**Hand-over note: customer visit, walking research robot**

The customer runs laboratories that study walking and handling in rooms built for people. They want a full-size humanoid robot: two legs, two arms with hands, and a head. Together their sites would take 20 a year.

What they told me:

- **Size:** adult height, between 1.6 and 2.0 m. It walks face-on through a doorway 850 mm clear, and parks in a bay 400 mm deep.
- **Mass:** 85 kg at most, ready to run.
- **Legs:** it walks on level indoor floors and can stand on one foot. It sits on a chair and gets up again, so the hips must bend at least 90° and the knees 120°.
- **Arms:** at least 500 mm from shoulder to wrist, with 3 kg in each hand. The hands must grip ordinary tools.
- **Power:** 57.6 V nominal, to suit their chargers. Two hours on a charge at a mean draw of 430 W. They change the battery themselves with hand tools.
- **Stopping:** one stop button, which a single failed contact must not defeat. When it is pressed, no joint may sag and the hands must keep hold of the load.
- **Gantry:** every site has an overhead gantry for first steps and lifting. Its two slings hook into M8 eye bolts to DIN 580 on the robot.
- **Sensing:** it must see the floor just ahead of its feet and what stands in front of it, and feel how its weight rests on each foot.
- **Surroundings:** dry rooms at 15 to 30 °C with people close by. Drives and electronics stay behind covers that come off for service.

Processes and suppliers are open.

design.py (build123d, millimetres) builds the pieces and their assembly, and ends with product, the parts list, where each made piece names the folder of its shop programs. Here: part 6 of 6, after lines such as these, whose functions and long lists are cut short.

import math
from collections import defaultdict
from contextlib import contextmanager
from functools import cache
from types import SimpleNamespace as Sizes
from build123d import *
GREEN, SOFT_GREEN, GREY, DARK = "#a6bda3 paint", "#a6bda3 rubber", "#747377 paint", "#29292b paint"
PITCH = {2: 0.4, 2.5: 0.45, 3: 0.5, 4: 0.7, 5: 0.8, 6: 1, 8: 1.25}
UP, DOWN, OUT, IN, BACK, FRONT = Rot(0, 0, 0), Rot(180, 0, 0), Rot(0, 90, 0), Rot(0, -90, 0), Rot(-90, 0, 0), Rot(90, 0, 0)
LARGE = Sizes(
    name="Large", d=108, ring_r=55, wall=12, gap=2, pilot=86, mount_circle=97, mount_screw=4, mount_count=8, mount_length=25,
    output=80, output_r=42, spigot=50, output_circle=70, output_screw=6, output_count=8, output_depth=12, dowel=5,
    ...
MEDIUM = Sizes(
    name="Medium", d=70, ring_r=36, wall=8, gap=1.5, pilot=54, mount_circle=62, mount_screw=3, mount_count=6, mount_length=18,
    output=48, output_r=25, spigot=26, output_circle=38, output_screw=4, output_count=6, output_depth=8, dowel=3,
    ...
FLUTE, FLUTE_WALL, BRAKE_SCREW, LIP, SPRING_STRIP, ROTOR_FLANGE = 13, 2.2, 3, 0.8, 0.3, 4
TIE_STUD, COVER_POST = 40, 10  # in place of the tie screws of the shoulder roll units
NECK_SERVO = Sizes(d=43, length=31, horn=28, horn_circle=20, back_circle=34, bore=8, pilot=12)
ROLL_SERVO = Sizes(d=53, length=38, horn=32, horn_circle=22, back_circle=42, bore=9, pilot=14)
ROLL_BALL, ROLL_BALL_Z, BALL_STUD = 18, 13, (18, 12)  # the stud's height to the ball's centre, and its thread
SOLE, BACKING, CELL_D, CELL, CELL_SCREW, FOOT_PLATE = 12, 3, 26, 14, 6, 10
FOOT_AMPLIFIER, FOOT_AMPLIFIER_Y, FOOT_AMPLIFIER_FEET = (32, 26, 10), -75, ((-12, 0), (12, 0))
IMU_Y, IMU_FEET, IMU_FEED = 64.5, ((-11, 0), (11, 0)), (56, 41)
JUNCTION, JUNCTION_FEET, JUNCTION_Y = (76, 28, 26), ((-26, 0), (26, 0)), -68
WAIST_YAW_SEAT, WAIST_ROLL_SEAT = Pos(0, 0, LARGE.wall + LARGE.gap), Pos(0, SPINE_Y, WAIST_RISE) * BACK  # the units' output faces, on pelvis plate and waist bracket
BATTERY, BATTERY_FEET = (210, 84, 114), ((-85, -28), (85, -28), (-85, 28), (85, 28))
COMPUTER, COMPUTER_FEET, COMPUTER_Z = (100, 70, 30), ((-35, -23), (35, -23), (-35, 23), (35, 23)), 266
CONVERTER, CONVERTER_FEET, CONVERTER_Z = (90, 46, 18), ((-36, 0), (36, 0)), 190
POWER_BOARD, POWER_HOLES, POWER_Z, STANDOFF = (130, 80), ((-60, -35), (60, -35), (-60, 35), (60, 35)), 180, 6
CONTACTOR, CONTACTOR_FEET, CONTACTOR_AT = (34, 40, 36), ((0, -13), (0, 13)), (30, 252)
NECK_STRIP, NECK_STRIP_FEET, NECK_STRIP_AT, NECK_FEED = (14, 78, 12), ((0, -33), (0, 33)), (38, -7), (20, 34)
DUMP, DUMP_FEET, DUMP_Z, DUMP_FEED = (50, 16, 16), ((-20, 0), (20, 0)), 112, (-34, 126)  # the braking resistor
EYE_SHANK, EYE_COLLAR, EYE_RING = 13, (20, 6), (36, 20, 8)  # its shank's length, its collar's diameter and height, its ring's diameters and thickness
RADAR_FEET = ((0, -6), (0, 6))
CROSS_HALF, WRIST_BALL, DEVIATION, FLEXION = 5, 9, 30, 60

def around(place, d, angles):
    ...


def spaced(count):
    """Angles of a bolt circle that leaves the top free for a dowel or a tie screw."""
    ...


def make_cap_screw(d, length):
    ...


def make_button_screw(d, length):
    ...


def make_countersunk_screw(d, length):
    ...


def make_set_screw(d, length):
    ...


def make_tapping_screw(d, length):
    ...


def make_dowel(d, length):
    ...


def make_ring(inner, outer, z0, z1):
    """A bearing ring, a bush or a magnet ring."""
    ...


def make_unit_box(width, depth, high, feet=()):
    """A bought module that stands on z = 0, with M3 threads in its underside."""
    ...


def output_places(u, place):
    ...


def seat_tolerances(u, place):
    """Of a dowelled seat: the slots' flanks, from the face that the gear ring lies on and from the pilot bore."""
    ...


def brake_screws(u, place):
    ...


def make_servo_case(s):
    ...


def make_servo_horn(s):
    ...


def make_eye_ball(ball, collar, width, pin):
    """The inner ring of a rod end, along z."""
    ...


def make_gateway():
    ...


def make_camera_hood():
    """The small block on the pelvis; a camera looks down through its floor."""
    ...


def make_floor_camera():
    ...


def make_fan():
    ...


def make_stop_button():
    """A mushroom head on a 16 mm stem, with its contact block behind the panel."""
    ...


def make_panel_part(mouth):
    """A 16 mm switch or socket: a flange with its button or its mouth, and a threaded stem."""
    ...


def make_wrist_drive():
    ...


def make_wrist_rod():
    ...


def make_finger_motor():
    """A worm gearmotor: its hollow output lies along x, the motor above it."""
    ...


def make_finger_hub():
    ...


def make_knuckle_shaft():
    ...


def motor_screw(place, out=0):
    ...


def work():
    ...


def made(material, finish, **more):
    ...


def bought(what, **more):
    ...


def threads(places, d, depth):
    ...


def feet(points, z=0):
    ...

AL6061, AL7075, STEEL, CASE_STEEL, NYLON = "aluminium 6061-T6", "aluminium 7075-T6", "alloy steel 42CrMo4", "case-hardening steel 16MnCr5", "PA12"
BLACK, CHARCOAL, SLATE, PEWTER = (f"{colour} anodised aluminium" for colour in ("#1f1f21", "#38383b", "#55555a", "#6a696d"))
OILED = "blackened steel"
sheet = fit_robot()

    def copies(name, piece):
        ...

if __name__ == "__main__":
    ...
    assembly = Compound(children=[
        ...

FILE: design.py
        *copies("Forearm servo", make_servo_case(ROLL_SERVO)),  # Forearm servo
        *copies("Forearm servo horn", make_servo_horn(ROLL_SERVO)),  # Forearm servo horn
        *copies("Wrist drive", make_wrist_drive()),  # Wrist drive
        *copies("Wrist drive rod", make_wrist_rod()),  # Wrist drive rod
        *copies("Wrist drive ball", make_eye_ball(8, 4.6, WRIST_BALL, 3.05)),  # Wrist drive ball
        *copies("Finger motor", make_finger_motor()),  # Finger motor
        *copies("Finger motor hub", make_finger_hub()),  # Finger motor hub
        *copies("Knuckle shaft", make_knuckle_shaft()),  # Knuckle shaft
        *copies("Computer", make_unit_box(*COMPUTER, COMPUTER_FEET)),  # Computer
        *copies("Converter", make_unit_box(*CONVERTER, CONVERTER_FEET)),  # Converter
        *copies("Contactor", make_unit_box(*CONTACTOR, CONTACTOR_FEET)),  # Contactor
        *copies("Braking resistor", make_unit_box(*DUMP, DUMP_FEET)),  # Braking resistor
        *copies("Inertial unit", make_unit_box(32, 20, 14, IMU_FEET)),  # Inertial unit
        *copies("Junction block", make_unit_box(*JUNCTION, JUNCTION_FEET)),  # Junction block
        *copies("Gateway", make_gateway()),  # Gateway
        *copies("Neck socket strip", make_unit_box(*NECK_STRIP, NECK_STRIP_FEET)),  # Neck socket strip
        *copies("Radar", make_unit_box(16, 22, 44, RADAR_FEET)),  # Radar
        *copies("Battery", make_unit_box(*BATTERY, BATTERY_FEET)),  # Battery
        *copies("Fan", make_fan()),  # Fan
        *copies("Spacer", make_ring(3.2, 6, 0, STANDOFF)),  # Spacer
        *copies("Floor camera", make_floor_camera()),  # Floor camera
        *copies("Camera hood", make_camera_hood()),  # Camera hood
        *copies("Stop button", make_stop_button()),  # Stop button
        *copies("Main switch", make_panel_part(0)),  # Main switch
        *copies("Charging socket", make_panel_part(9)),  # Charging socket
        *copies("Panel nut", make_ring(16, 22, 0, 4)),  # Panel nut
        *copies("Button screw M3x8", make_button_screw(3, 8)),  # Button screw M3x8
        *copies("Button screw M3x10", make_button_screw(3, 10)),  # Button screw M3x10
        *copies("Button screw M3x12", make_button_screw(3, 12)),  # Button screw M3x12
        *copies("Button screw M3x18", make_button_screw(3, 18)),  # Button screw M3x18
        *copies("Button screw M3x35", make_button_screw(3, 35)),  # Button screw M3x35
        *copies("Button screw M4x8", make_button_screw(4, 8)),  # Button screw M4x8
        *copies("Button screw M4x10", make_button_screw(4, 10)),  # Button screw M4x10
        *copies("Button screw M4x12", make_button_screw(4, 12)),  # Button screw M4x12
        *copies("Button screw M4x14", make_button_screw(4, 14)),  # Button screw M4x14
        *copies("Button screw M4x20", make_button_screw(4, 20)),  # Button screw M4x20
        *copies("Button screw M4x35", make_button_screw(4, 35)),  # Button screw M4x35
        *copies("Button screw M5x10", make_button_screw(5, 10)),  # Button screw M5x10
        *copies("Button screw M5x20", make_button_screw(5, 20)),  # Button screw M5x20
        *copies("Button screw M6x8", make_button_screw(6, 8)),  # Button screw M6x8
        *copies("Button screw M8x25", make_button_screw(8, 25)),  # Button screw M8x25
        *copies("Cap screw M2x6", make_cap_screw(2, 6)),  # Cap screw M2x6
        *copies("Cap screw M2x10", make_cap_screw(2, 10)),  # Cap screw M2x10
        *copies("Cap screw M2.5x6", make_cap_screw(2.5, 6)),  # Cap screw M2.5x6
        *copies("Cap screw M3x10", make_cap_screw(3, 10)),  # Cap screw M3x10
        *copies("Cap screw M3x12", make_cap_screw(3, 12)),  # Cap screw M3x12
        *copies("Cap screw M3x14", make_cap_screw(3, 14)),  # Cap screw M3x14
        *copies("Cap screw M3x16", make_cap_screw(3, 16)),  # Cap screw M3x16
        *copies("Cap screw M3x18", make_cap_screw(3, 18)),  # Cap screw M3x18
        *copies("Cap screw M4x8", make_cap_screw(4, 8)),  # Cap screw M4x8
        *copies("Cap screw M4x10", make_cap_screw(4, 10)),  # Cap screw M4x10
        *copies("Cap screw M4x12", make_cap_screw(4, 12)),  # Cap screw M4x12
        *copies("Cap screw M4x14", make_cap_screw(4, 14)),  # Cap screw M4x14
        *copies("Cap screw M4x25", make_cap_screw(4, 25)),  # Cap screw M4x25
        *copies("Cap screw M5x20", make_cap_screw(5, 20)),  # Cap screw M5x20
        *copies("Cap screw M6x14", make_cap_screw(6, 14)),  # Cap screw M6x14
        *copies("Cap screw M6x16", make_cap_screw(6, 16)),  # Cap screw M6x16
        *copies("Cap screw M6x20", make_cap_screw(6, 20)),  # Cap screw M6x20
        *copies("Cap screw M8x25", make_cap_screw(8, 25)),  # Cap screw M8x25
        *copies("Cap screw M8x30", make_cap_screw(8, 30)),  # Cap screw M8x30
        *copies("Countersunk screw M3x6", make_countersunk_screw(3, 6)),  # Countersunk screw M3x6
        *copies("Set screw M5x10", make_set_screw(5, 10)),  # Set screw M5x10
        *copies("Dowel 2x16", make_dowel(2, 16)),  # Dowel 2x16
        *copies("Dowel 3x6", make_dowel(3, 6)),  # Dowel 3x6
        *copies("Dowel 3x20", make_dowel(3, 20)),  # Dowel 3x20
        *copies("Dowel 4x32", make_dowel(4, 32)),  # Dowel 4x32
        *copies("Dowel 5x10", make_dowel(5, 10)),  # Dowel 5x10
        *copies("Dowel 5x12", make_dowel(5, 12)),  # Dowel 5x12
        *copies("Dowel 6x32", make_dowel(6, 32)),  # Dowel 6x32
        *copies("Dowel 6x50", make_dowel(6, 50)),  # Dowel 6x50
        *copies("Dowel 8x36", make_dowel(8, 36)),  # Dowel 8x36
        *copies("Dowel 8x28", make_dowel(8, 28)),  # Dowel 8x28
        *copies("Dowel 8x50", make_dowel(8, 50)),  # Dowel 8x50
        *copies("Dowel 10x50", make_dowel(10, 50)),  # Dowel 10x50
        *copies("Dowel 12x36", make_dowel(12, 36)),  # Dowel 12x36
        *copies("Tapping screw 2.9x9.5", make_tapping_screw(2.9, 9.5)),  # Tapping screw 2.9x9.5
        *copies("Tapping screw 2.9x13", make_tapping_screw(2.9, 13)),  # Tapping screw 2.9x13
        *copies("Tapping screw 2.9x16", make_tapping_screw(2.9, 16)),  # Tapping screw 2.9x16
        *copies("Tapping screw 4.2x16", make_tapping_screw(4.2, 16)),  # Tapping screw 4.2x16
        *copies("Tapping screw 4.8x16", make_tapping_screw(4.8, 16)),  # Tapping screw 4.8x16
    ])

    pieces = {
        "Large housing": made(AL6061, BLACK),
        "Large shield": made(AL6061, BLACK),
        "Large lid": made(AL6061, BLACK),
        "Large cable tube": made(AL6061, BLACK),
        "Large rotor shaft": made(STEEL, OILED),
        "Large driver board": made("FR4", "green plastic"),
        "Large stator": bought("frameless brushless motor 90x24 (stack 16) 57 V 0.085 N m/A, 1.6 N m rated 5.5 N m peak", finish="copper", grams=LARGE.grams["stator"]),
        "Large rotor": bought("frameless brushless motor 90x24 (stack 16) 57 V 0.085 N m/A, 1.6 N m rated 5.5 N m peak", finish="steel", grams=LARGE.grams["rotor"]),
        "Large gear ring": bought("strain wave reducer size 25 80:1, long cup, 113 N m mean 178 N m repeated 332 N m momentary, crossed roller output for 258 N m of tilt", finish="blackened steel", grams=LARGE.grams["ring"]),
        "Large gear output": bought("strain wave reducer size 25 80:1, long cup, 113 N m mean 178 N m repeated 332 N m momentary, crossed roller output for 258 N m of tilt", finish="blackened steel", grams=LARGE.grams["output"], threads=threads(output_places(LARGE, UP), LARGE.output_screw, LARGE.output_depth)),
        "Large gear input": bought("strain wave reducer size 25 80:1, long cup, 113 N m mean 178 N m repeated 332 N m momentary, crossed roller output for 258 N m of tilt", finish="steel", grams=LARGE.grams["wave"]),
        "Large brake": bought("spring-applied brake 68x14 12 V 1.6 N m", finish="steel", grams=LARGE.grams["brake"], threads=threads(brake_screws(LARGE, Pos(0, 0, -LARGE.brake_from)), BRAKE_SCREW, 5)),
        "Large brake disc": bought("spring-applied brake 68x14 12 V 1.6 N m", finish="steel", grams=LARGE.grams["disc"]),
        "Large rotor encoder ring": bought("magnetic encoder ring, bore 25, aluminium disc with a steel-backed NdFeB rim of 62 by 50, 20 poles on its face", finish=DARK, grams=19),
        "Large output encoder ring": bought("magnetic encoder ring, bore 18, NdFeB, magnetised across its diameter", finish=DARK, grams=4),
        "Large O-ring": bought("ORING 90x1"),
        "Large wave spring": bought("bearing preload wave washer for a 37 mm bore", material="spring steel", finish="steel", grams=0.6, flexible=True),
        "Large bore snap ring": bought("flat-wire snap ring for a 37 mm bore, 1 thick", material="spring steel", finish=OILED, grams=1.5, flexible=True),
        "Large shaft snap ring": bought("flat-wire snap ring for a 25 mm shaft, 1 thick", material="spring steel", finish=OILED, grams=1.1, flexible=True),
        "Shaft seal": bought("radial lip seal G 25x33x4", material="rubber NBR", finish="black rubber", grams=2.5),
        "Tube seal": bought("radial lip seal G 18x24x3", material="rubber NBR", finish="black rubber", grams=1.1),
        "Large grommet": bought("open grommet for a 15 mm hole", material="rubber NBR", finish="black rubber", grams=0.4),
        "Large bus socket": bought("keyed double socket 100 V 30 A with three signal poles", finish=DARK, grams=7),
        "Large bus plug": bought("keyed plug 100 V 30 A with three signal poles", finish=DARK, grams=2),
        "Tie stud": bought("ROD M4x40"),
        "Cover post": bought("hexagon coupling nut M4x10", material="stainless steel 304", finish="steel", grams=2.3, threads=threads([Pos(0, 0, COVER_POST)], 4, COVER_POST)),
        "Ring dowel": bought("hardened dowel pin ISO 8734 5m6x16", material="bearing steel 100Cr6", finish="steel", grams=2.4),
        "Bearing 6805 inner ring": bought("BEARING 6805"),
        "Bearing 6805 outer ring": bought("BEARING 6805"),
        "Medium housing": made(AL6061, BLACK),
        "Medium shield": made(AL6061, BLACK),
        "Medium lid": made(AL6061, BLACK),
        "Medium cable tube": made(AL6061, BLACK),
        "Medium rotor shaft": made(STEEL, OILED),
        "Medium driver board": made("FR4", "green plastic"),
        "Medium stator": bought("frameless brushless motor 54x16 (stack 10) 57 V 0.085 N m/A, 0.3 N m rated 0.9 N m peak", finish="copper", grams=MEDIUM.grams["stator"]),
        "Medium rotor": bought("frameless brushless motor 54x16 (stack 10) 57 V 0.085 N m/A, 0.3 N m rated 0.9 N m peak", finish="steel", grams=MEDIUM.grams["rotor"]),
        "Medium gear ring": bought("strain wave reducer size 17 100:1, sealed, crossed roller output", finish="blackened steel", grams=MEDIUM.grams["ring"]),
        "Medium gear output": bought("strain wave reducer size 17 100:1, sealed, crossed roller output", finish="blackened steel", grams=MEDIUM.grams["output"], threads=threads(output_places(MEDIUM, UP), MEDIUM.output_screw, MEDIUM.output_depth)),
        "Medium gear input": bought("strain wave reducer size 17 100:1, sealed, crossed roller output", finish="steel", grams=MEDIUM.grams["wave"]),
        "Medium brake": bought("spring-applied brake 43x13.5 12 V 0.4 N m", finish="steel", grams=MEDIUM.grams["brake"], threads=threads(brake_screws(MEDIUM, Pos(0, 0, -MEDIUM.brake_from)), BRAKE_SCREW, 5)),
        "Medium brake disc": bought("spring-applied brake 43x13.5 12 V 0.4 N m", finish="steel", grams=MEDIUM.grams["disc"]),
        "Medium rotor encoder ring": bought("magnetic encoder ring, bore 17, aluminium disc with a steel-backed NdFeB rim of 42 by 36, 20 poles on its face", finish=DARK, grams=8),
        "Medium output encoder ring": bought("magnetic encoder ring, bore 11, NdFeB, magnetised across its diameter", finish=DARK, grams=2),
        "Medium O-ring": bought("ORING 55x1"),
        "Medium wave spring": bought("bearing preload wave washer for a 26 mm bore", material="spring steel", finish="steel", grams=0.3, flexible=True),
        "Medium bore snap ring": bought("flat-wire snap ring for a 26 mm bore, 1 thick", material="spring steel", finish=OILED, grams=1, flexible=True),
        "Medium shaft snap ring": bought("flat-wire snap ring for a 17 mm shaft, 1 thick", material="spring steel", finish=OILED, grams=0.7, flexible=True),
        "Medium grommet": bought("open grommet for a 9 mm hole", material="rubber NBR", finish="black rubber", grams=0.2),
        "Medium bus socket": bought("keyed double socket 100 V 15 A with three signal poles", finish=DARK, grams=4),
        "Medium bus plug": bought("keyed plug 100 V 15 A with three signal poles", finish=DARK, grams=1),
        "Bearing 6803 inner ring": bought("BEARING 6803"),
        "Bearing 6803 outer ring": bought("BEARING 6803"),
        "Pelvis plate": made(AL7075, BLACK),
        "Roll anchor": made(AL7075, BLACK),
        "Left hip hub": made(AL7075, BLACK),
        "Right hip hub": made(AL7075, BLACK),
        "Front hip strut": made(AL7075, CHARCOAL),
        "Rear hip strut": made(AL7075, CHARCOAL),
        "Left roll block": made(AL7075, BLACK),
        "Right roll block": made(AL7075, BLACK),
        "Hip roll bush": bought("PTFE-lined flanged bush 25x28x21", finish="bronze", grams=23),
        "Roll shaft": made(STEEL, OILED),
        "Hip knuckle": made(AL7075, SLATE),
        "Roll lever": made(AL7075, BLACK),
        "Knuckle stud": made(STEEL, OILED),
        "Thigh axle": made(STEEL, OILED),
        "Hip pin": made(CASE_STEEL, OILED),
        "Hip roll drive": bought("ball screw linear actuator 57 V 2 kN rated 3.6 kN peak, 0.27 m/s, stroke 60, with brake, absolute encoder, driver, rod end and axial ball joint", finish=DARK, grams=880),
        "Hip roll drive rod": bought("ball screw linear actuator 57 V 2 kN rated 3.6 kN peak, 0.27 m/s, stroke 60, with brake, absolute encoder, driver, rod end and axial ball joint", finish=OILED, grams=120),
        "Hip roll drive ball": bought("ball screw linear actuator 57 V 2 kN rated 3.6 kN peak, 0.27 m/s, stroke 60, with brake, absolute encoder, driver, rod end and axial ball joint", finish="steel", grams=17),
        "Hip roll drive stud": bought("ball screw linear actuator 57 V 2 kN rated 3.6 kN peak, 0.27 m/s, stroke 60, with brake, absolute encoder, driver, rod end and axial ball joint", finish="steel", grams=35, threads=[{"male": True, "d": 8, "pitch": PITCH[8], "from": [0, 0, -BALL_STUD[0]], "to": [0, 0, -sum(BALL_STUD)]}]),
        "Hip pitch drive": bought("roller screw linear actuator 57 V 2.4 kN rated 6 kN peak, 0.45 m/s, stroke 125, with brake, absolute encoder, force sensor, driver and bushed eyes", finish=DARK, grams=1350),
        "Hip pitch drive rod": bought("roller screw linear actuator 57 V 2.4 kN rated 6 kN peak, 0.45 m/s, stroke 125, with brake, absolute encoder, force sensor, driver and bushed eyes", finish=OILED, grams=250),
        "Thigh head": made(AL7075, BLACK),
        "Inner thigh plate": made(AL7075, PEWTER),
        "Outer thigh plate": made(AL7075, PEWTER),
        "Shin plate": made(AL7075, PEWTER),
        "Leg web": made(AL6061, BLACK),
        "Toe lug": made(AL7075, BLACK),
        "Heel lug": made(AL7075, BLACK),
        "Foot plate": made(AL7075, BLACK),
        "Sole plate": made(AL7075, BLACK),
        "Thigh sector": made(CASE_STEEL, OILED),
        "Shin sector": made(CASE_STEEL, OILED),
        "Left knee cheek": made(AL7075, PEWTER),
        "Right knee cheek": made(AL7075, PEWTER),
        "Knee pin": made(CASE_STEEL, OILED),
        "Drive pin": made(CASE_STEEL, OILED),
        "Ankle pin": made(CASE_STEEL, OILED),
        "Inner knee cap": made(AL6061, PEWTER),
        "Outer knee cap": made(AL6061, PEWTER),
        "Ankle cap": made(AL6061, SLATE),
        "Ankle cross": made(STEEL, OILED),
        "Calf spacer": bought("steel spacer 12.1x16x6", finish="steel", grams=4),
        "Knee drive spacer": bought("aluminium spacer 12.1x16x12", finish="aluminium", grams=3),
        "Sector spacer": bought("aluminium spacer 12.1x16x26", finish="aluminium", grams=6),
        "Ankle spacer": bought("steel spacer 15.1x20x20", finish=OILED, grams=21),
        "Pin washer": bought("washer DIN 9021 5.3x15x1.2", material="stainless steel 304", finish="steel", grams=1.5),
        "Axle washer": bought("repair washer 5.3x20x1.5", material="stainless steel 304", finish="steel", grams=3.4),
        "Cap rod": bought("ROD M6x108"),
        "Needle bearing": bought("drawn cup needle roller bearing HK2020", finish="steel", grams=24),
        "Pitch bush": bought("PTFE-lined flanged bush 15x17x9", finish="bronze", grams=5),
        "Roll bush": bought("PTFE-lined flanged bush 12x14x12", finish="bronze", grams=5),
        "Knee drive": bought("roller screw linear actuator 57 V 3.6 kN rated 9 kN peak, 0.3 m/s, stroke 80, with brake, absolute encoder, force sensor and driver", finish=DARK, grams=1750),
        "Knee drive rod": bought("roller screw linear actuator 57 V 3.6 kN rated 9 kN peak, 0.3 m/s, stroke 80, with brake, absolute encoder, force sensor and driver", finish="steel", grams=300),
        "Calf drive": bought("ball screw linear actuator 57 V 1.2 kN rated 2 kN peak, 0.36 m/s, stroke 80, with brake, absolute encoder, driver and rod ends", finish=DARK, grams=760),
        "Calf drive rod": bought("ball screw linear actuator 57 V 1.2 kN rated 2 kN peak, 0.36 m/s, stroke 80, with brake, absolute encoder, driver and rod ends", finish="steel", grams=90),
        "Calf drive top ball": bought("ball screw linear actuator 57 V 1.2 kN rated 2 kN peak, 0.36 m/s, stroke 80, with brake, absolute encoder, driver and rod ends", finish="steel", grams=28),
        "Calf drive heel ball": bought("ball screw linear actuator 57 V 1.2 kN rated 2 kN peak, 0.36 m/s, stroke 80, with brake, absolute encoder, driver and rod ends", finish="steel", grams=17),
        "Load cell": bought("tension and compression load cell 3 kN, 1 kN side load, M6 at both ends", finish="steel", grams=42, threads=threads([Pos(0, 0, CELL)], CELL_SCREW, CELL)),
        "Load cell amplifier": bought("four-channel load cell amplifier 18-72 V 0.5 W, CAN", finish=DARK, grams=18, threads=feet(FOOT_AMPLIFIER_FEET)),
        "Sole": made("rubber NR", "#4a4a4d rubber"),
        "Foot upper": made(NYLON, GREY),
        "Toe cap": made(NYLON, GREEN),
        "Heel cap": made(NYLON, GREEN),
        "Kneecap": made(NYLON, DARK),
        "Knee guard": made(NYLON, DARK),
        "Left thigh front": made(NYLON, GREEN),
        "Right thigh front": made(NYLON, GREEN),
        "Shin front": made(NYLON, GREEN),
        "Left thigh rear": made(NYLON, GREEN),
        "Right thigh rear": made(NYLON, GREEN),
        "Shin rear": made(NYLON, GREEN),
        "Waist bracket": made(AL6061, BLACK),
        "Spine": made(AL7075, BLACK),
        "Neck deck": made(AL6061, BLACK),
        "Lifting post": made(AL7075, SLATE),
        "Lifting stud": bought("ROD M8x30"),
        "Eye bolt": bought("lifting eye bolt DIN 580 M8", finish="steel", grams=60, threads=[{"male": True, "d": 8, "pitch": PITCH[8], "from": [0, 0, 0], "to": [0, 0, -EYE_SHANK]}]),
        "Battery tray": made(AL6061, BLACK),
        "Front panel": made(AL6061, BLACK),
        "Neck post": made(AL6061, BLACK),
        "Head plate": made(AL6061, BLACK),
        "Shoulder yoke": made(AL6061, SLATE),
        "Drum bracket": made(AL6061, SLATE),
        "Arm bracket": made(AL7075, BLACK),
        "Elbow fork": made(AL7075, BLACK),
        "Forearm plate": made(AL7075, BLACK),
        "Elbow bush": bought("PTFE-lined flanged bush 10x12x12", finish="bronze", grams=4),
        "Elbow drive": bought("roller screw linear actuator 57 V 1.2 kN rated 2 kN peak, 0.2 m/s, stroke 65, with brake, absolute encoder, driver, clevis and bushed eye", finish=DARK, grams=430),
        "Elbow drive rod": bought("roller screw linear actuator 57 V 1.2 kN rated 2 kN peak, 0.2 m/s, stroke 65, with brake, absolute encoder, driver, clevis and bushed eye", finish=OILED, grams=70),
        "Elbow cap rod": bought("ROD M6x70"),
        "Wrist cross": made(AL7075, BLACK),
        "Left shoulder plate": made(AL6061, BLACK),
        "Right shoulder plate": made(AL6061, BLACK),
        "Carrier head": made(AL7075, BLACK),
        "Carrier rail": made(AL7075, SLATE),
        "Wrist bush": bought("PTFE-lined plain bush 5x7x5", finish="bronze", grams=0.7),
        "Hand board spacer": bought("aluminium spacer 2.2x4x4", finish="aluminium", grams=0.1),
        "Neck grommet": bought("open grommet for a 12 mm hole", material="rubber NBR", finish="black rubber", grams=0.3),
        "Carrier grommet": bought("open grommet for a 14 mm hole", material="rubber NBR", finish="black rubber", grams=0.4),
        "Elbow cap": made(AL6061, GREY),
        "Pelvis front": made(NYLON, GREEN),
        "Waist band front": made(NYLON, GREY),
        "Belly front": made(NYLON, GREEN),
        "Pelvis rear": made(NYLON, GREEN),
        "Waist band rear": made(NYLON, GREY),
        "Belly rear": made(NYLON, GREEN),
        "Breastplate": made(NYLON, GREY),
        "Back plate": made(NYLON, GREY),
        "Yoke": made(NYLON, GREY),
        "Collar": made(NYLON, GREEN),
        "Helmet": made(NYLON, GREEN),
        "Socket": made(NYLON, GREEN),
        "Drum": made(NYLON, GREEN),
        "Elbow link": made(AL7075, CHARCOAL),
        "Left cowl": made(NYLON, GREEN),
        "Right cowl": made(NYLON, GREEN),
        "Left temple": made(NYLON, GREEN),
        "Right temple": made(NYLON, GREEN),
        "Left drum cover": made(NYLON, GREY),
        "Right drum cover": made(NYLON, GREY),
        "Left arm sleeve": made(NYLON, GREEN),
        "Right arm sleeve": made(NYLON, GREEN),
        "Left forearm sleeve": made(NYLON, GREEN),
        "Right forearm sleeve": made(NYLON, GREEN),
        "Left forearm hatch": made(NYLON, GREEN),
        "Right forearm hatch": made(NYLON, GREEN),
        "Left palm": made(NYLON, GREEN),
        "Right palm": made(NYLON, GREEN),
        "Left thumb base": made(NYLON, GREEN),
        "Right thumb base": made(NYLON, GREEN),
        "Left arm deck": made(AL6061, GREEN),
        "Right arm deck": made(AL6061, GREEN),
        "Finger segment 1": made(NYLON, GREEN),
        "Finger segment 2": made(NYLON, GREEN),
        "Finger segment 3": made(NYLON, GREEN),
        "Thumb segment 1": made(NYLON, GREEN),
        "Thumb segment 2": made(NYLON, GREEN),
        "Long finger pad": made("rubber NR", SOFT_GREEN),
        "Short finger pad": made("rubber NR", SOFT_GREEN),
        "Thumb pad": made("rubber NR", SOFT_GREEN),
        "Palm pad": made("rubber NR", SOFT_GREEN),
        "Power board": made("FR4", "green plastic"),
        "Hand board": made("FR4", "green plastic"),
        "Neck servo": bought("hollow servo actuator 57 V, 100:1, 1.7 N m rated 4.8 N m peak, with brake and driver", finish=DARK, grams=190, threads=threads([p * DOWN for p in around(Pos(0, 0, -NECK_SERVO.length), NECK_SERVO.back_circle, spaced(4))], 3, 7)),
        "Neck servo horn": bought("hollow servo actuator 57 V, 100:1, 1.7 N m rated 4.8 N m peak, with brake and driver", finish=DARK, grams=40, threads=threads(around(UP, NECK_SERVO.horn_circle, spaced(4)), 3, 7)),
        "Forearm servo": bought("hollow servo actuator 57 V, 10:1, 3 N m rated 7 N m peak, with brake and driver", finish=DARK, grams=290, threads=threads([p * DOWN for p in around(Pos(0, 0, -ROLL_SERVO.length), ROLL_SERVO.back_circle, spaced(4))], 3, 7)),
        "Forearm servo horn": bought("hollow servo actuator 57 V, 10:1, 3 N m rated 7 N m peak, with brake and driver", finish=DARK, grams=50, threads=threads(around(UP, ROLL_SERVO.horn_circle, spaced(4)), 3, 7)),
        "Wrist drive": bought("brushless ball screw linear actuator 57 V 0.5 A, 150 N rated 300 N peak, 0.1 m/s, stroke 36, with absolute encoder, driver and rod ends", finish=DARK, grams=68),
        "Wrist drive rod": bought("brushless ball screw linear actuator 57 V 0.5 A, 150 N rated 300 N peak, 0.1 m/s, stroke 36, with absolute encoder, driver and rod ends", finish=OILED, grams=7),
        "Wrist drive ball": bought("brushless ball screw linear actuator 57 V 0.5 A, 150 N rated 300 N peak, 0.1 m/s, stroke 36, with absolute encoder, driver and rod ends", finish=OILED, grams=2),
        "Finger motor": bought("micro servo actuator 12 V 0.3 A, worm-geared, 1 N m, with encoder, serial bus and 5 mm square output", finish=GREEN, grams=20, threads=threads([motor_screw(UP)], 2, 5)),
        "Finger motor hub": bought("micro servo actuator 12 V 0.3 A, worm-geared, 1 N m, with encoder, serial bus and 5 mm square output", finish="brass", grams=3),
        "Knuckle shaft": bought("parallel key DIN 6885 B 5x5x18", finish="steel", grams=3.5),

        "Computer": bought("embedded computer 12 V 25 W with heat sink, three CAN FD lines, two single-pair Ethernet ports and radio", finish=DARK, grams=260, threads=feet(COMPUTER_FEET)),
        "Converter": bought("isolated DC/DC converter 36-75 V to 12 V 150 W", finish="aluminium", grams=150, threads=feet(CONVERTER_FEET)),
        "Contactor": bought("DC contactor 100 V 100 A, coil 12 V 2 W", finish=DARK, grams=110, threads=feet(CONTACTOR_FEET)),
        "Braking resistor": bought("aluminium-clad wirewound resistor 2.2 ohm 50 W, 500 J pulse", finish="aluminium", grams=35, threads=feet(DUMP_FEET)),
        "Inertial unit": bought("inertial measurement unit 12 V 0.5 W, CAN", finish="#c8641e paint", grams=25, threads=feet(IMU_FEET)),
        "Junction block": bought("power distribution module 100 V 100 A, eight fused ways and a 12 V 2 A outlet, keyed sockets", finish=DARK, grams=110, threads=feet(JUNCTION_FEET)),
        "Gateway": bought("gateway 12 V 3 W: single-pair Ethernet, ten CAN FD lines and a USB camera port", finish=DARK, grams=35),
        "Neck socket strip": bought("connector strip 100 V 5 A with six keyed sockets", finish=DARK, grams=22, threads=feet(NECK_STRIP_FEET)),
        "Radar": bought("60 GHz imaging radar 12 V 3 W", finish=DARK, grams=30, threads=feet(RADAR_FEET)),
        "Battery": bought("lithium-ion battery 57.6 V 15 Ah 864 Wh, 180 A for 3 s, with protection board, thermistors, slow 60 A fuse, fused 5 A outlet, remote switch and keyed plugs", finish="#27408b plastic", grams=4400, threads=feet(BATTERY_FEET)),
        "Fan": bought("fan 40x10 12 V 1 W", finish=DARK, grams=14),
        "Spacer": bought("aluminium spacer 3.2x6x6", finish="aluminium", grams=0.4),
        "Floor camera": bought("camera module 8x8x22, 12 V 1 W", finish=DARK, grams=4),
        "Camera hood": made(NYLON, GREY),
        "Stop button": bought("emergency stop button 16 mm, two break contacts, 24 V 1 A", finish="#c0281e plastic", grams=18, threads=[{"male": True, "d": 16, "pitch": 1, "from": [0, 0, 0], "to": [0, 0, -27]}]),
        "Main switch": bought("latching push switch 16 mm, 24 V 1 A", finish="steel", grams=14, threads=[{"male": True, "d": 16, "pitch": 1, "from": [0, 0, 0], "to": [0, 0, -21]}]),
        "Charging socket": bought("keyed charging socket 16 mm, 72 V 7 A, touch-proof", finish="steel", grams=14, threads=[{"male": True, "d": 16, "pitch": 1, "from": [0, 0, 0], "to": [0, 0, -21]}]),
        "Panel nut": bought("panel nut M16x1", finish=DARK, grams=2, threads=[{"male": False, "d": 16, "pitch": 1, "from": [0, 0, 4], "to": [0, 0, 0]}]),
        "Button screw M3x8": bought("ISO7380 M3x8", finish=OILED),
        "Button screw M3x10": bought("ISO7380 M3x10", finish=OILED),
        "Button screw M3x12": bought("ISO7380 M3x12", finish=OILED),
        "Button screw M3x18": bought("ISO7380 M3x18", finish=OILED),
        "Button screw M3x35": bought("ISO7380 M3x35", finish=OILED),
        "Button screw M4x8": bought("ISO7380 M4x8", finish=OILED),
        "Button screw M4x10": bought("ISO7380 M4x10", finish=OILED),
        "Button screw M4x12": bought("ISO7380 M4x12", finish=OILED),
        "Button screw M4x14": bought("ISO7380 M4x14", finish=OILED),
        "Button screw M4x20": bought("ISO7380 M4x20", finish=OILED),
        "Button screw M4x35": bought("ISO7380 M4x35", finish=OILED),
        "Button screw M5x10": bought("ISO7380 M5x10", finish=OILED),
        "Button screw M5x20": bought("ISO7380 M5x20", finish=OILED),
        "Button screw M6x8": bought("ISO7380 M6x8", finish=OILED),
        "Button screw M8x25": bought("ISO7380 M8x25", finish=OILED),
        "Cap screw M2x6": bought("ISO4762 M2x6", finish=OILED),
        "Cap screw M2x10": bought("ISO4762 M2x10", finish=OILED),
        "Cap screw M2.5x6": bought("ISO4762 M2.5x6", finish=OILED),
        "Cap screw M3x10": bought("ISO4762 M3x10", finish=OILED),
        "Cap screw M3x12": bought("ISO4762 M3x12", finish=OILED),
        "Cap screw M3x14": bought("ISO4762 M3x14", finish=OILED),
        "Cap screw M3x16": bought("ISO4762 M3x16", finish=OILED),
        "Cap screw M3x18": bought("ISO4762 M3x18", finish=OILED),
        "Cap screw M4x8": bought("ISO4762 M4x8", finish=OILED),
        "Cap screw M4x10": bought("ISO4762 M4x10", finish=OILED),
        "Cap screw M4x12": bought("ISO4762 M4x12", finish=OILED),
        "Cap screw M4x14": bought("ISO4762 M4x14", finish=OILED),
        "Cap screw M4x25": bought("ISO4762 M4x25", finish=OILED),
        "Cap screw M5x20": bought("ISO4762 M5x20", finish=OILED),
        "Cap screw M6x14": bought("ISO4762 M6x14", finish=OILED),
        "Cap screw M6x16": bought("ISO4762 M6x16", finish=OILED),
        "Cap screw M6x20": bought("ISO4762 M6x20", finish=OILED),
        "Cap screw M8x25": bought("ISO4762 M8x25", finish=OILED),
        "Cap screw M8x30": bought("ISO4762 M8x30", finish=OILED),
        "Countersunk screw M3x6": bought("ISO10642 M3x6", finish=OILED),
        "Set screw M5x10": bought("ISO4026 M5x10", finish=OILED),
        "Dowel 2x16": bought("ISO2338 2x16"),
        "Dowel 3x6": bought("ISO2338 3x6"),
        "Dowel 3x20": bought("ISO2338 3x20"),
        "Dowel 4x32": bought("ISO2338 4x32"),
        "Dowel 5x10": bought("ISO2338 5x10"),
        "Dowel 5x12": bought("ISO2338 5x12"),
        "Dowel 6x32": bought("hardened dowel pin ISO 8734 6m6x32", material="bearing steel 100Cr6", finish="steel", grams=7),
        "Dowel 6x50": bought("hardened dowel pin ISO 8734 6m6x50", material="bearing steel 100Cr6", finish="steel", grams=11),
        "Dowel 8x36": bought("hardened dowel pin ISO 8734 8m6x36", material="bearing steel 100Cr6", finish="steel", grams=14),
        "Dowel 8x28": bought("hardened dowel pin ISO 8734 8m6x28", material="bearing steel 100Cr6", finish="steel", grams=11),
        "Dowel 8x50": bought("hardened dowel pin ISO 8734 8m6x50", material="bearing steel 100Cr6", finish="steel", grams=20),
        "Dowel 10x50": bought("hardened dowel pin ISO 8734 10m6x50", material="bearing steel 100Cr6", finish="steel", grams=31),
        "Dowel 12x36": bought("hardened dowel pin ISO 8734 12m6x36", material="bearing steel 100Cr6", finish="steel", grams=32),
        "Tapping screw 2.9x9.5": bought("TAPPING 2.9x9.5", finish=OILED),
        "Tapping screw 2.9x13": bought("TAPPING 2.9x13", finish=OILED),
        "Tapping screw 2.9x16": bought("TAPPING 2.9x16", finish=OILED),
        "Tapping screw 4.2x16": bought("TAPPING 4.2x16", finish=OILED),
        "Tapping screw 4.8x16": bought("TAPPING 4.8x16", finish=OILED),
    }
    product = {
        "name": "Full-size humanoid robot",
        "yearly": 20,
        "pieces": {name: piece if "bought" in piece else {"folder": name.lower().replace(" ", "_"), **piece} for name, piece in pieces.items()},
        # Every screw in metal, and each cap rod, is set with medium thread locker; wave generators, cable tubes, rotor encoder rings and ring dowels are pressed with retaining compound.
        "bodies": sheet.bodies, "joins": sheet.joins, "joints": sheet.joints, "loops": sheet.loops, "couples": sheet.couples,
        "drives": sheet.drives, "order": sheet.steps, "tools": sheet.tools, "balances": True,
        # A waist unit's pilot bore and dowel slots are finished in one set-up. Its gear ring is ordered with H7 pin holes, in a zone of 0.05 to its pilot.
        "tolerances": {"Pelvis plate": seat_tolerances(LARGE, WAIST_YAW_SEAT), "Waist bracket": seat_tolerances(LARGE, WAIST_ROLL_SEAT)},
        # Rails. 57.6 V (67.2 full) from the battery, behind a slow 60 A fuse, through both contactors and the power board to the drives; 180 A for 3 s.
        #   The minus contactor closes first, and a transistor charges the bus through 10 ohms. From 69 V a chopper switches the braking resistor in,
        #   behind a 7.5 A blade of its own.
        #   The main switch wakes the battery, and the charging socket goes straight to it.
        #   12 V 12.5 A from the isolated converter, on the battery's 5 A outlet: computers, radar, fans, contactor coils and stop loop.
        #   Each driver board makes its own 12 V and 3.3 V, the junction block 12 V 2 A, each hand board two rails of 12 V 1 A.
        # Leads are loose PTFE cores in a braided sleeve: two for power, a twisted pair and the enable line. They end in keyed plugs, and nothing is spliced.
        #   No grommet grips them, so a lead twists from plug to plug. They lie loose at hip, neck and wrist, and draw slack from a bow in the pelvis, thigh, ankle, upper arm, helmet or cuff.
        #   Power board studs - both waist tubes - junction block, 2 x 6 mm2. From its eight fuses: waist yaw, waist roll and each hip yaw - hip roll drive, 2 x 2.5 mm2;
        #   each hip pitch drive - knee drive, and each pair of calf drives with its load cell amplifier, 2 x 4 mm2. From its 12 V: inertial unit, gateway and floor camera.
        #   Power board, 15 A blade - shoulder pitch - shoulder roll, 2 x 1.5 mm2, - arm yaw - elbow drive - forearm servo - hand board, 2 x 0.75 mm2.
        #   Power board, 2 A blade - right neck strip - both neck servos; 2 x 2 A of 12 V through ten strands to the head computer, which feeds radar and fan.
        # Data. Each of these chains is a CAN FD line of its own, with five nodes at most and 120 ohms at both ends (in the last unit's spare plug).
        #   The motion computer has the arms' lines and the neck's, with the power board on it; the gateway has those of the junction block.
        #   Single-pair Ethernet, 1 Gbit/s, runs from the motion computer to the head, and in the trunk to the gateway, which takes the floor camera's USB.
        # Loads. The motor, brake and two encoders of a rotary unit hang on its own driver board: large 34 A peak, medium 6 A. At 0.085 N m/A that is
        #   178 N m and 40 N m behind the reducers, and on 57.6 V the fastest of them, hip yaw and arm yaw, need 37 and 49 V.
        #   Servos and linear drives have driver and absolute encoder inside; all axes are zeroed once, in the standing pose, and need no homing.
        #   The hand board has a 2 A fuse, and feeds two wrist drives from the bus and six finger servos from 12 V, all on RS-485.
        #   The power board switches the chest's fans and the contactor coils. Each of the stop button's two contacts cuts one coil,
        #   the first also the enable line; the brakes close without power.
        "cables": sheet.cables,
        "spec": {"size": [744, 350, 1796], "volts": 57.6, "watts": 430, "run_hours": 2,
                 "grams": 74000},
        "show": [{"move": move, "seconds": 0.9} for move in work()],
    }
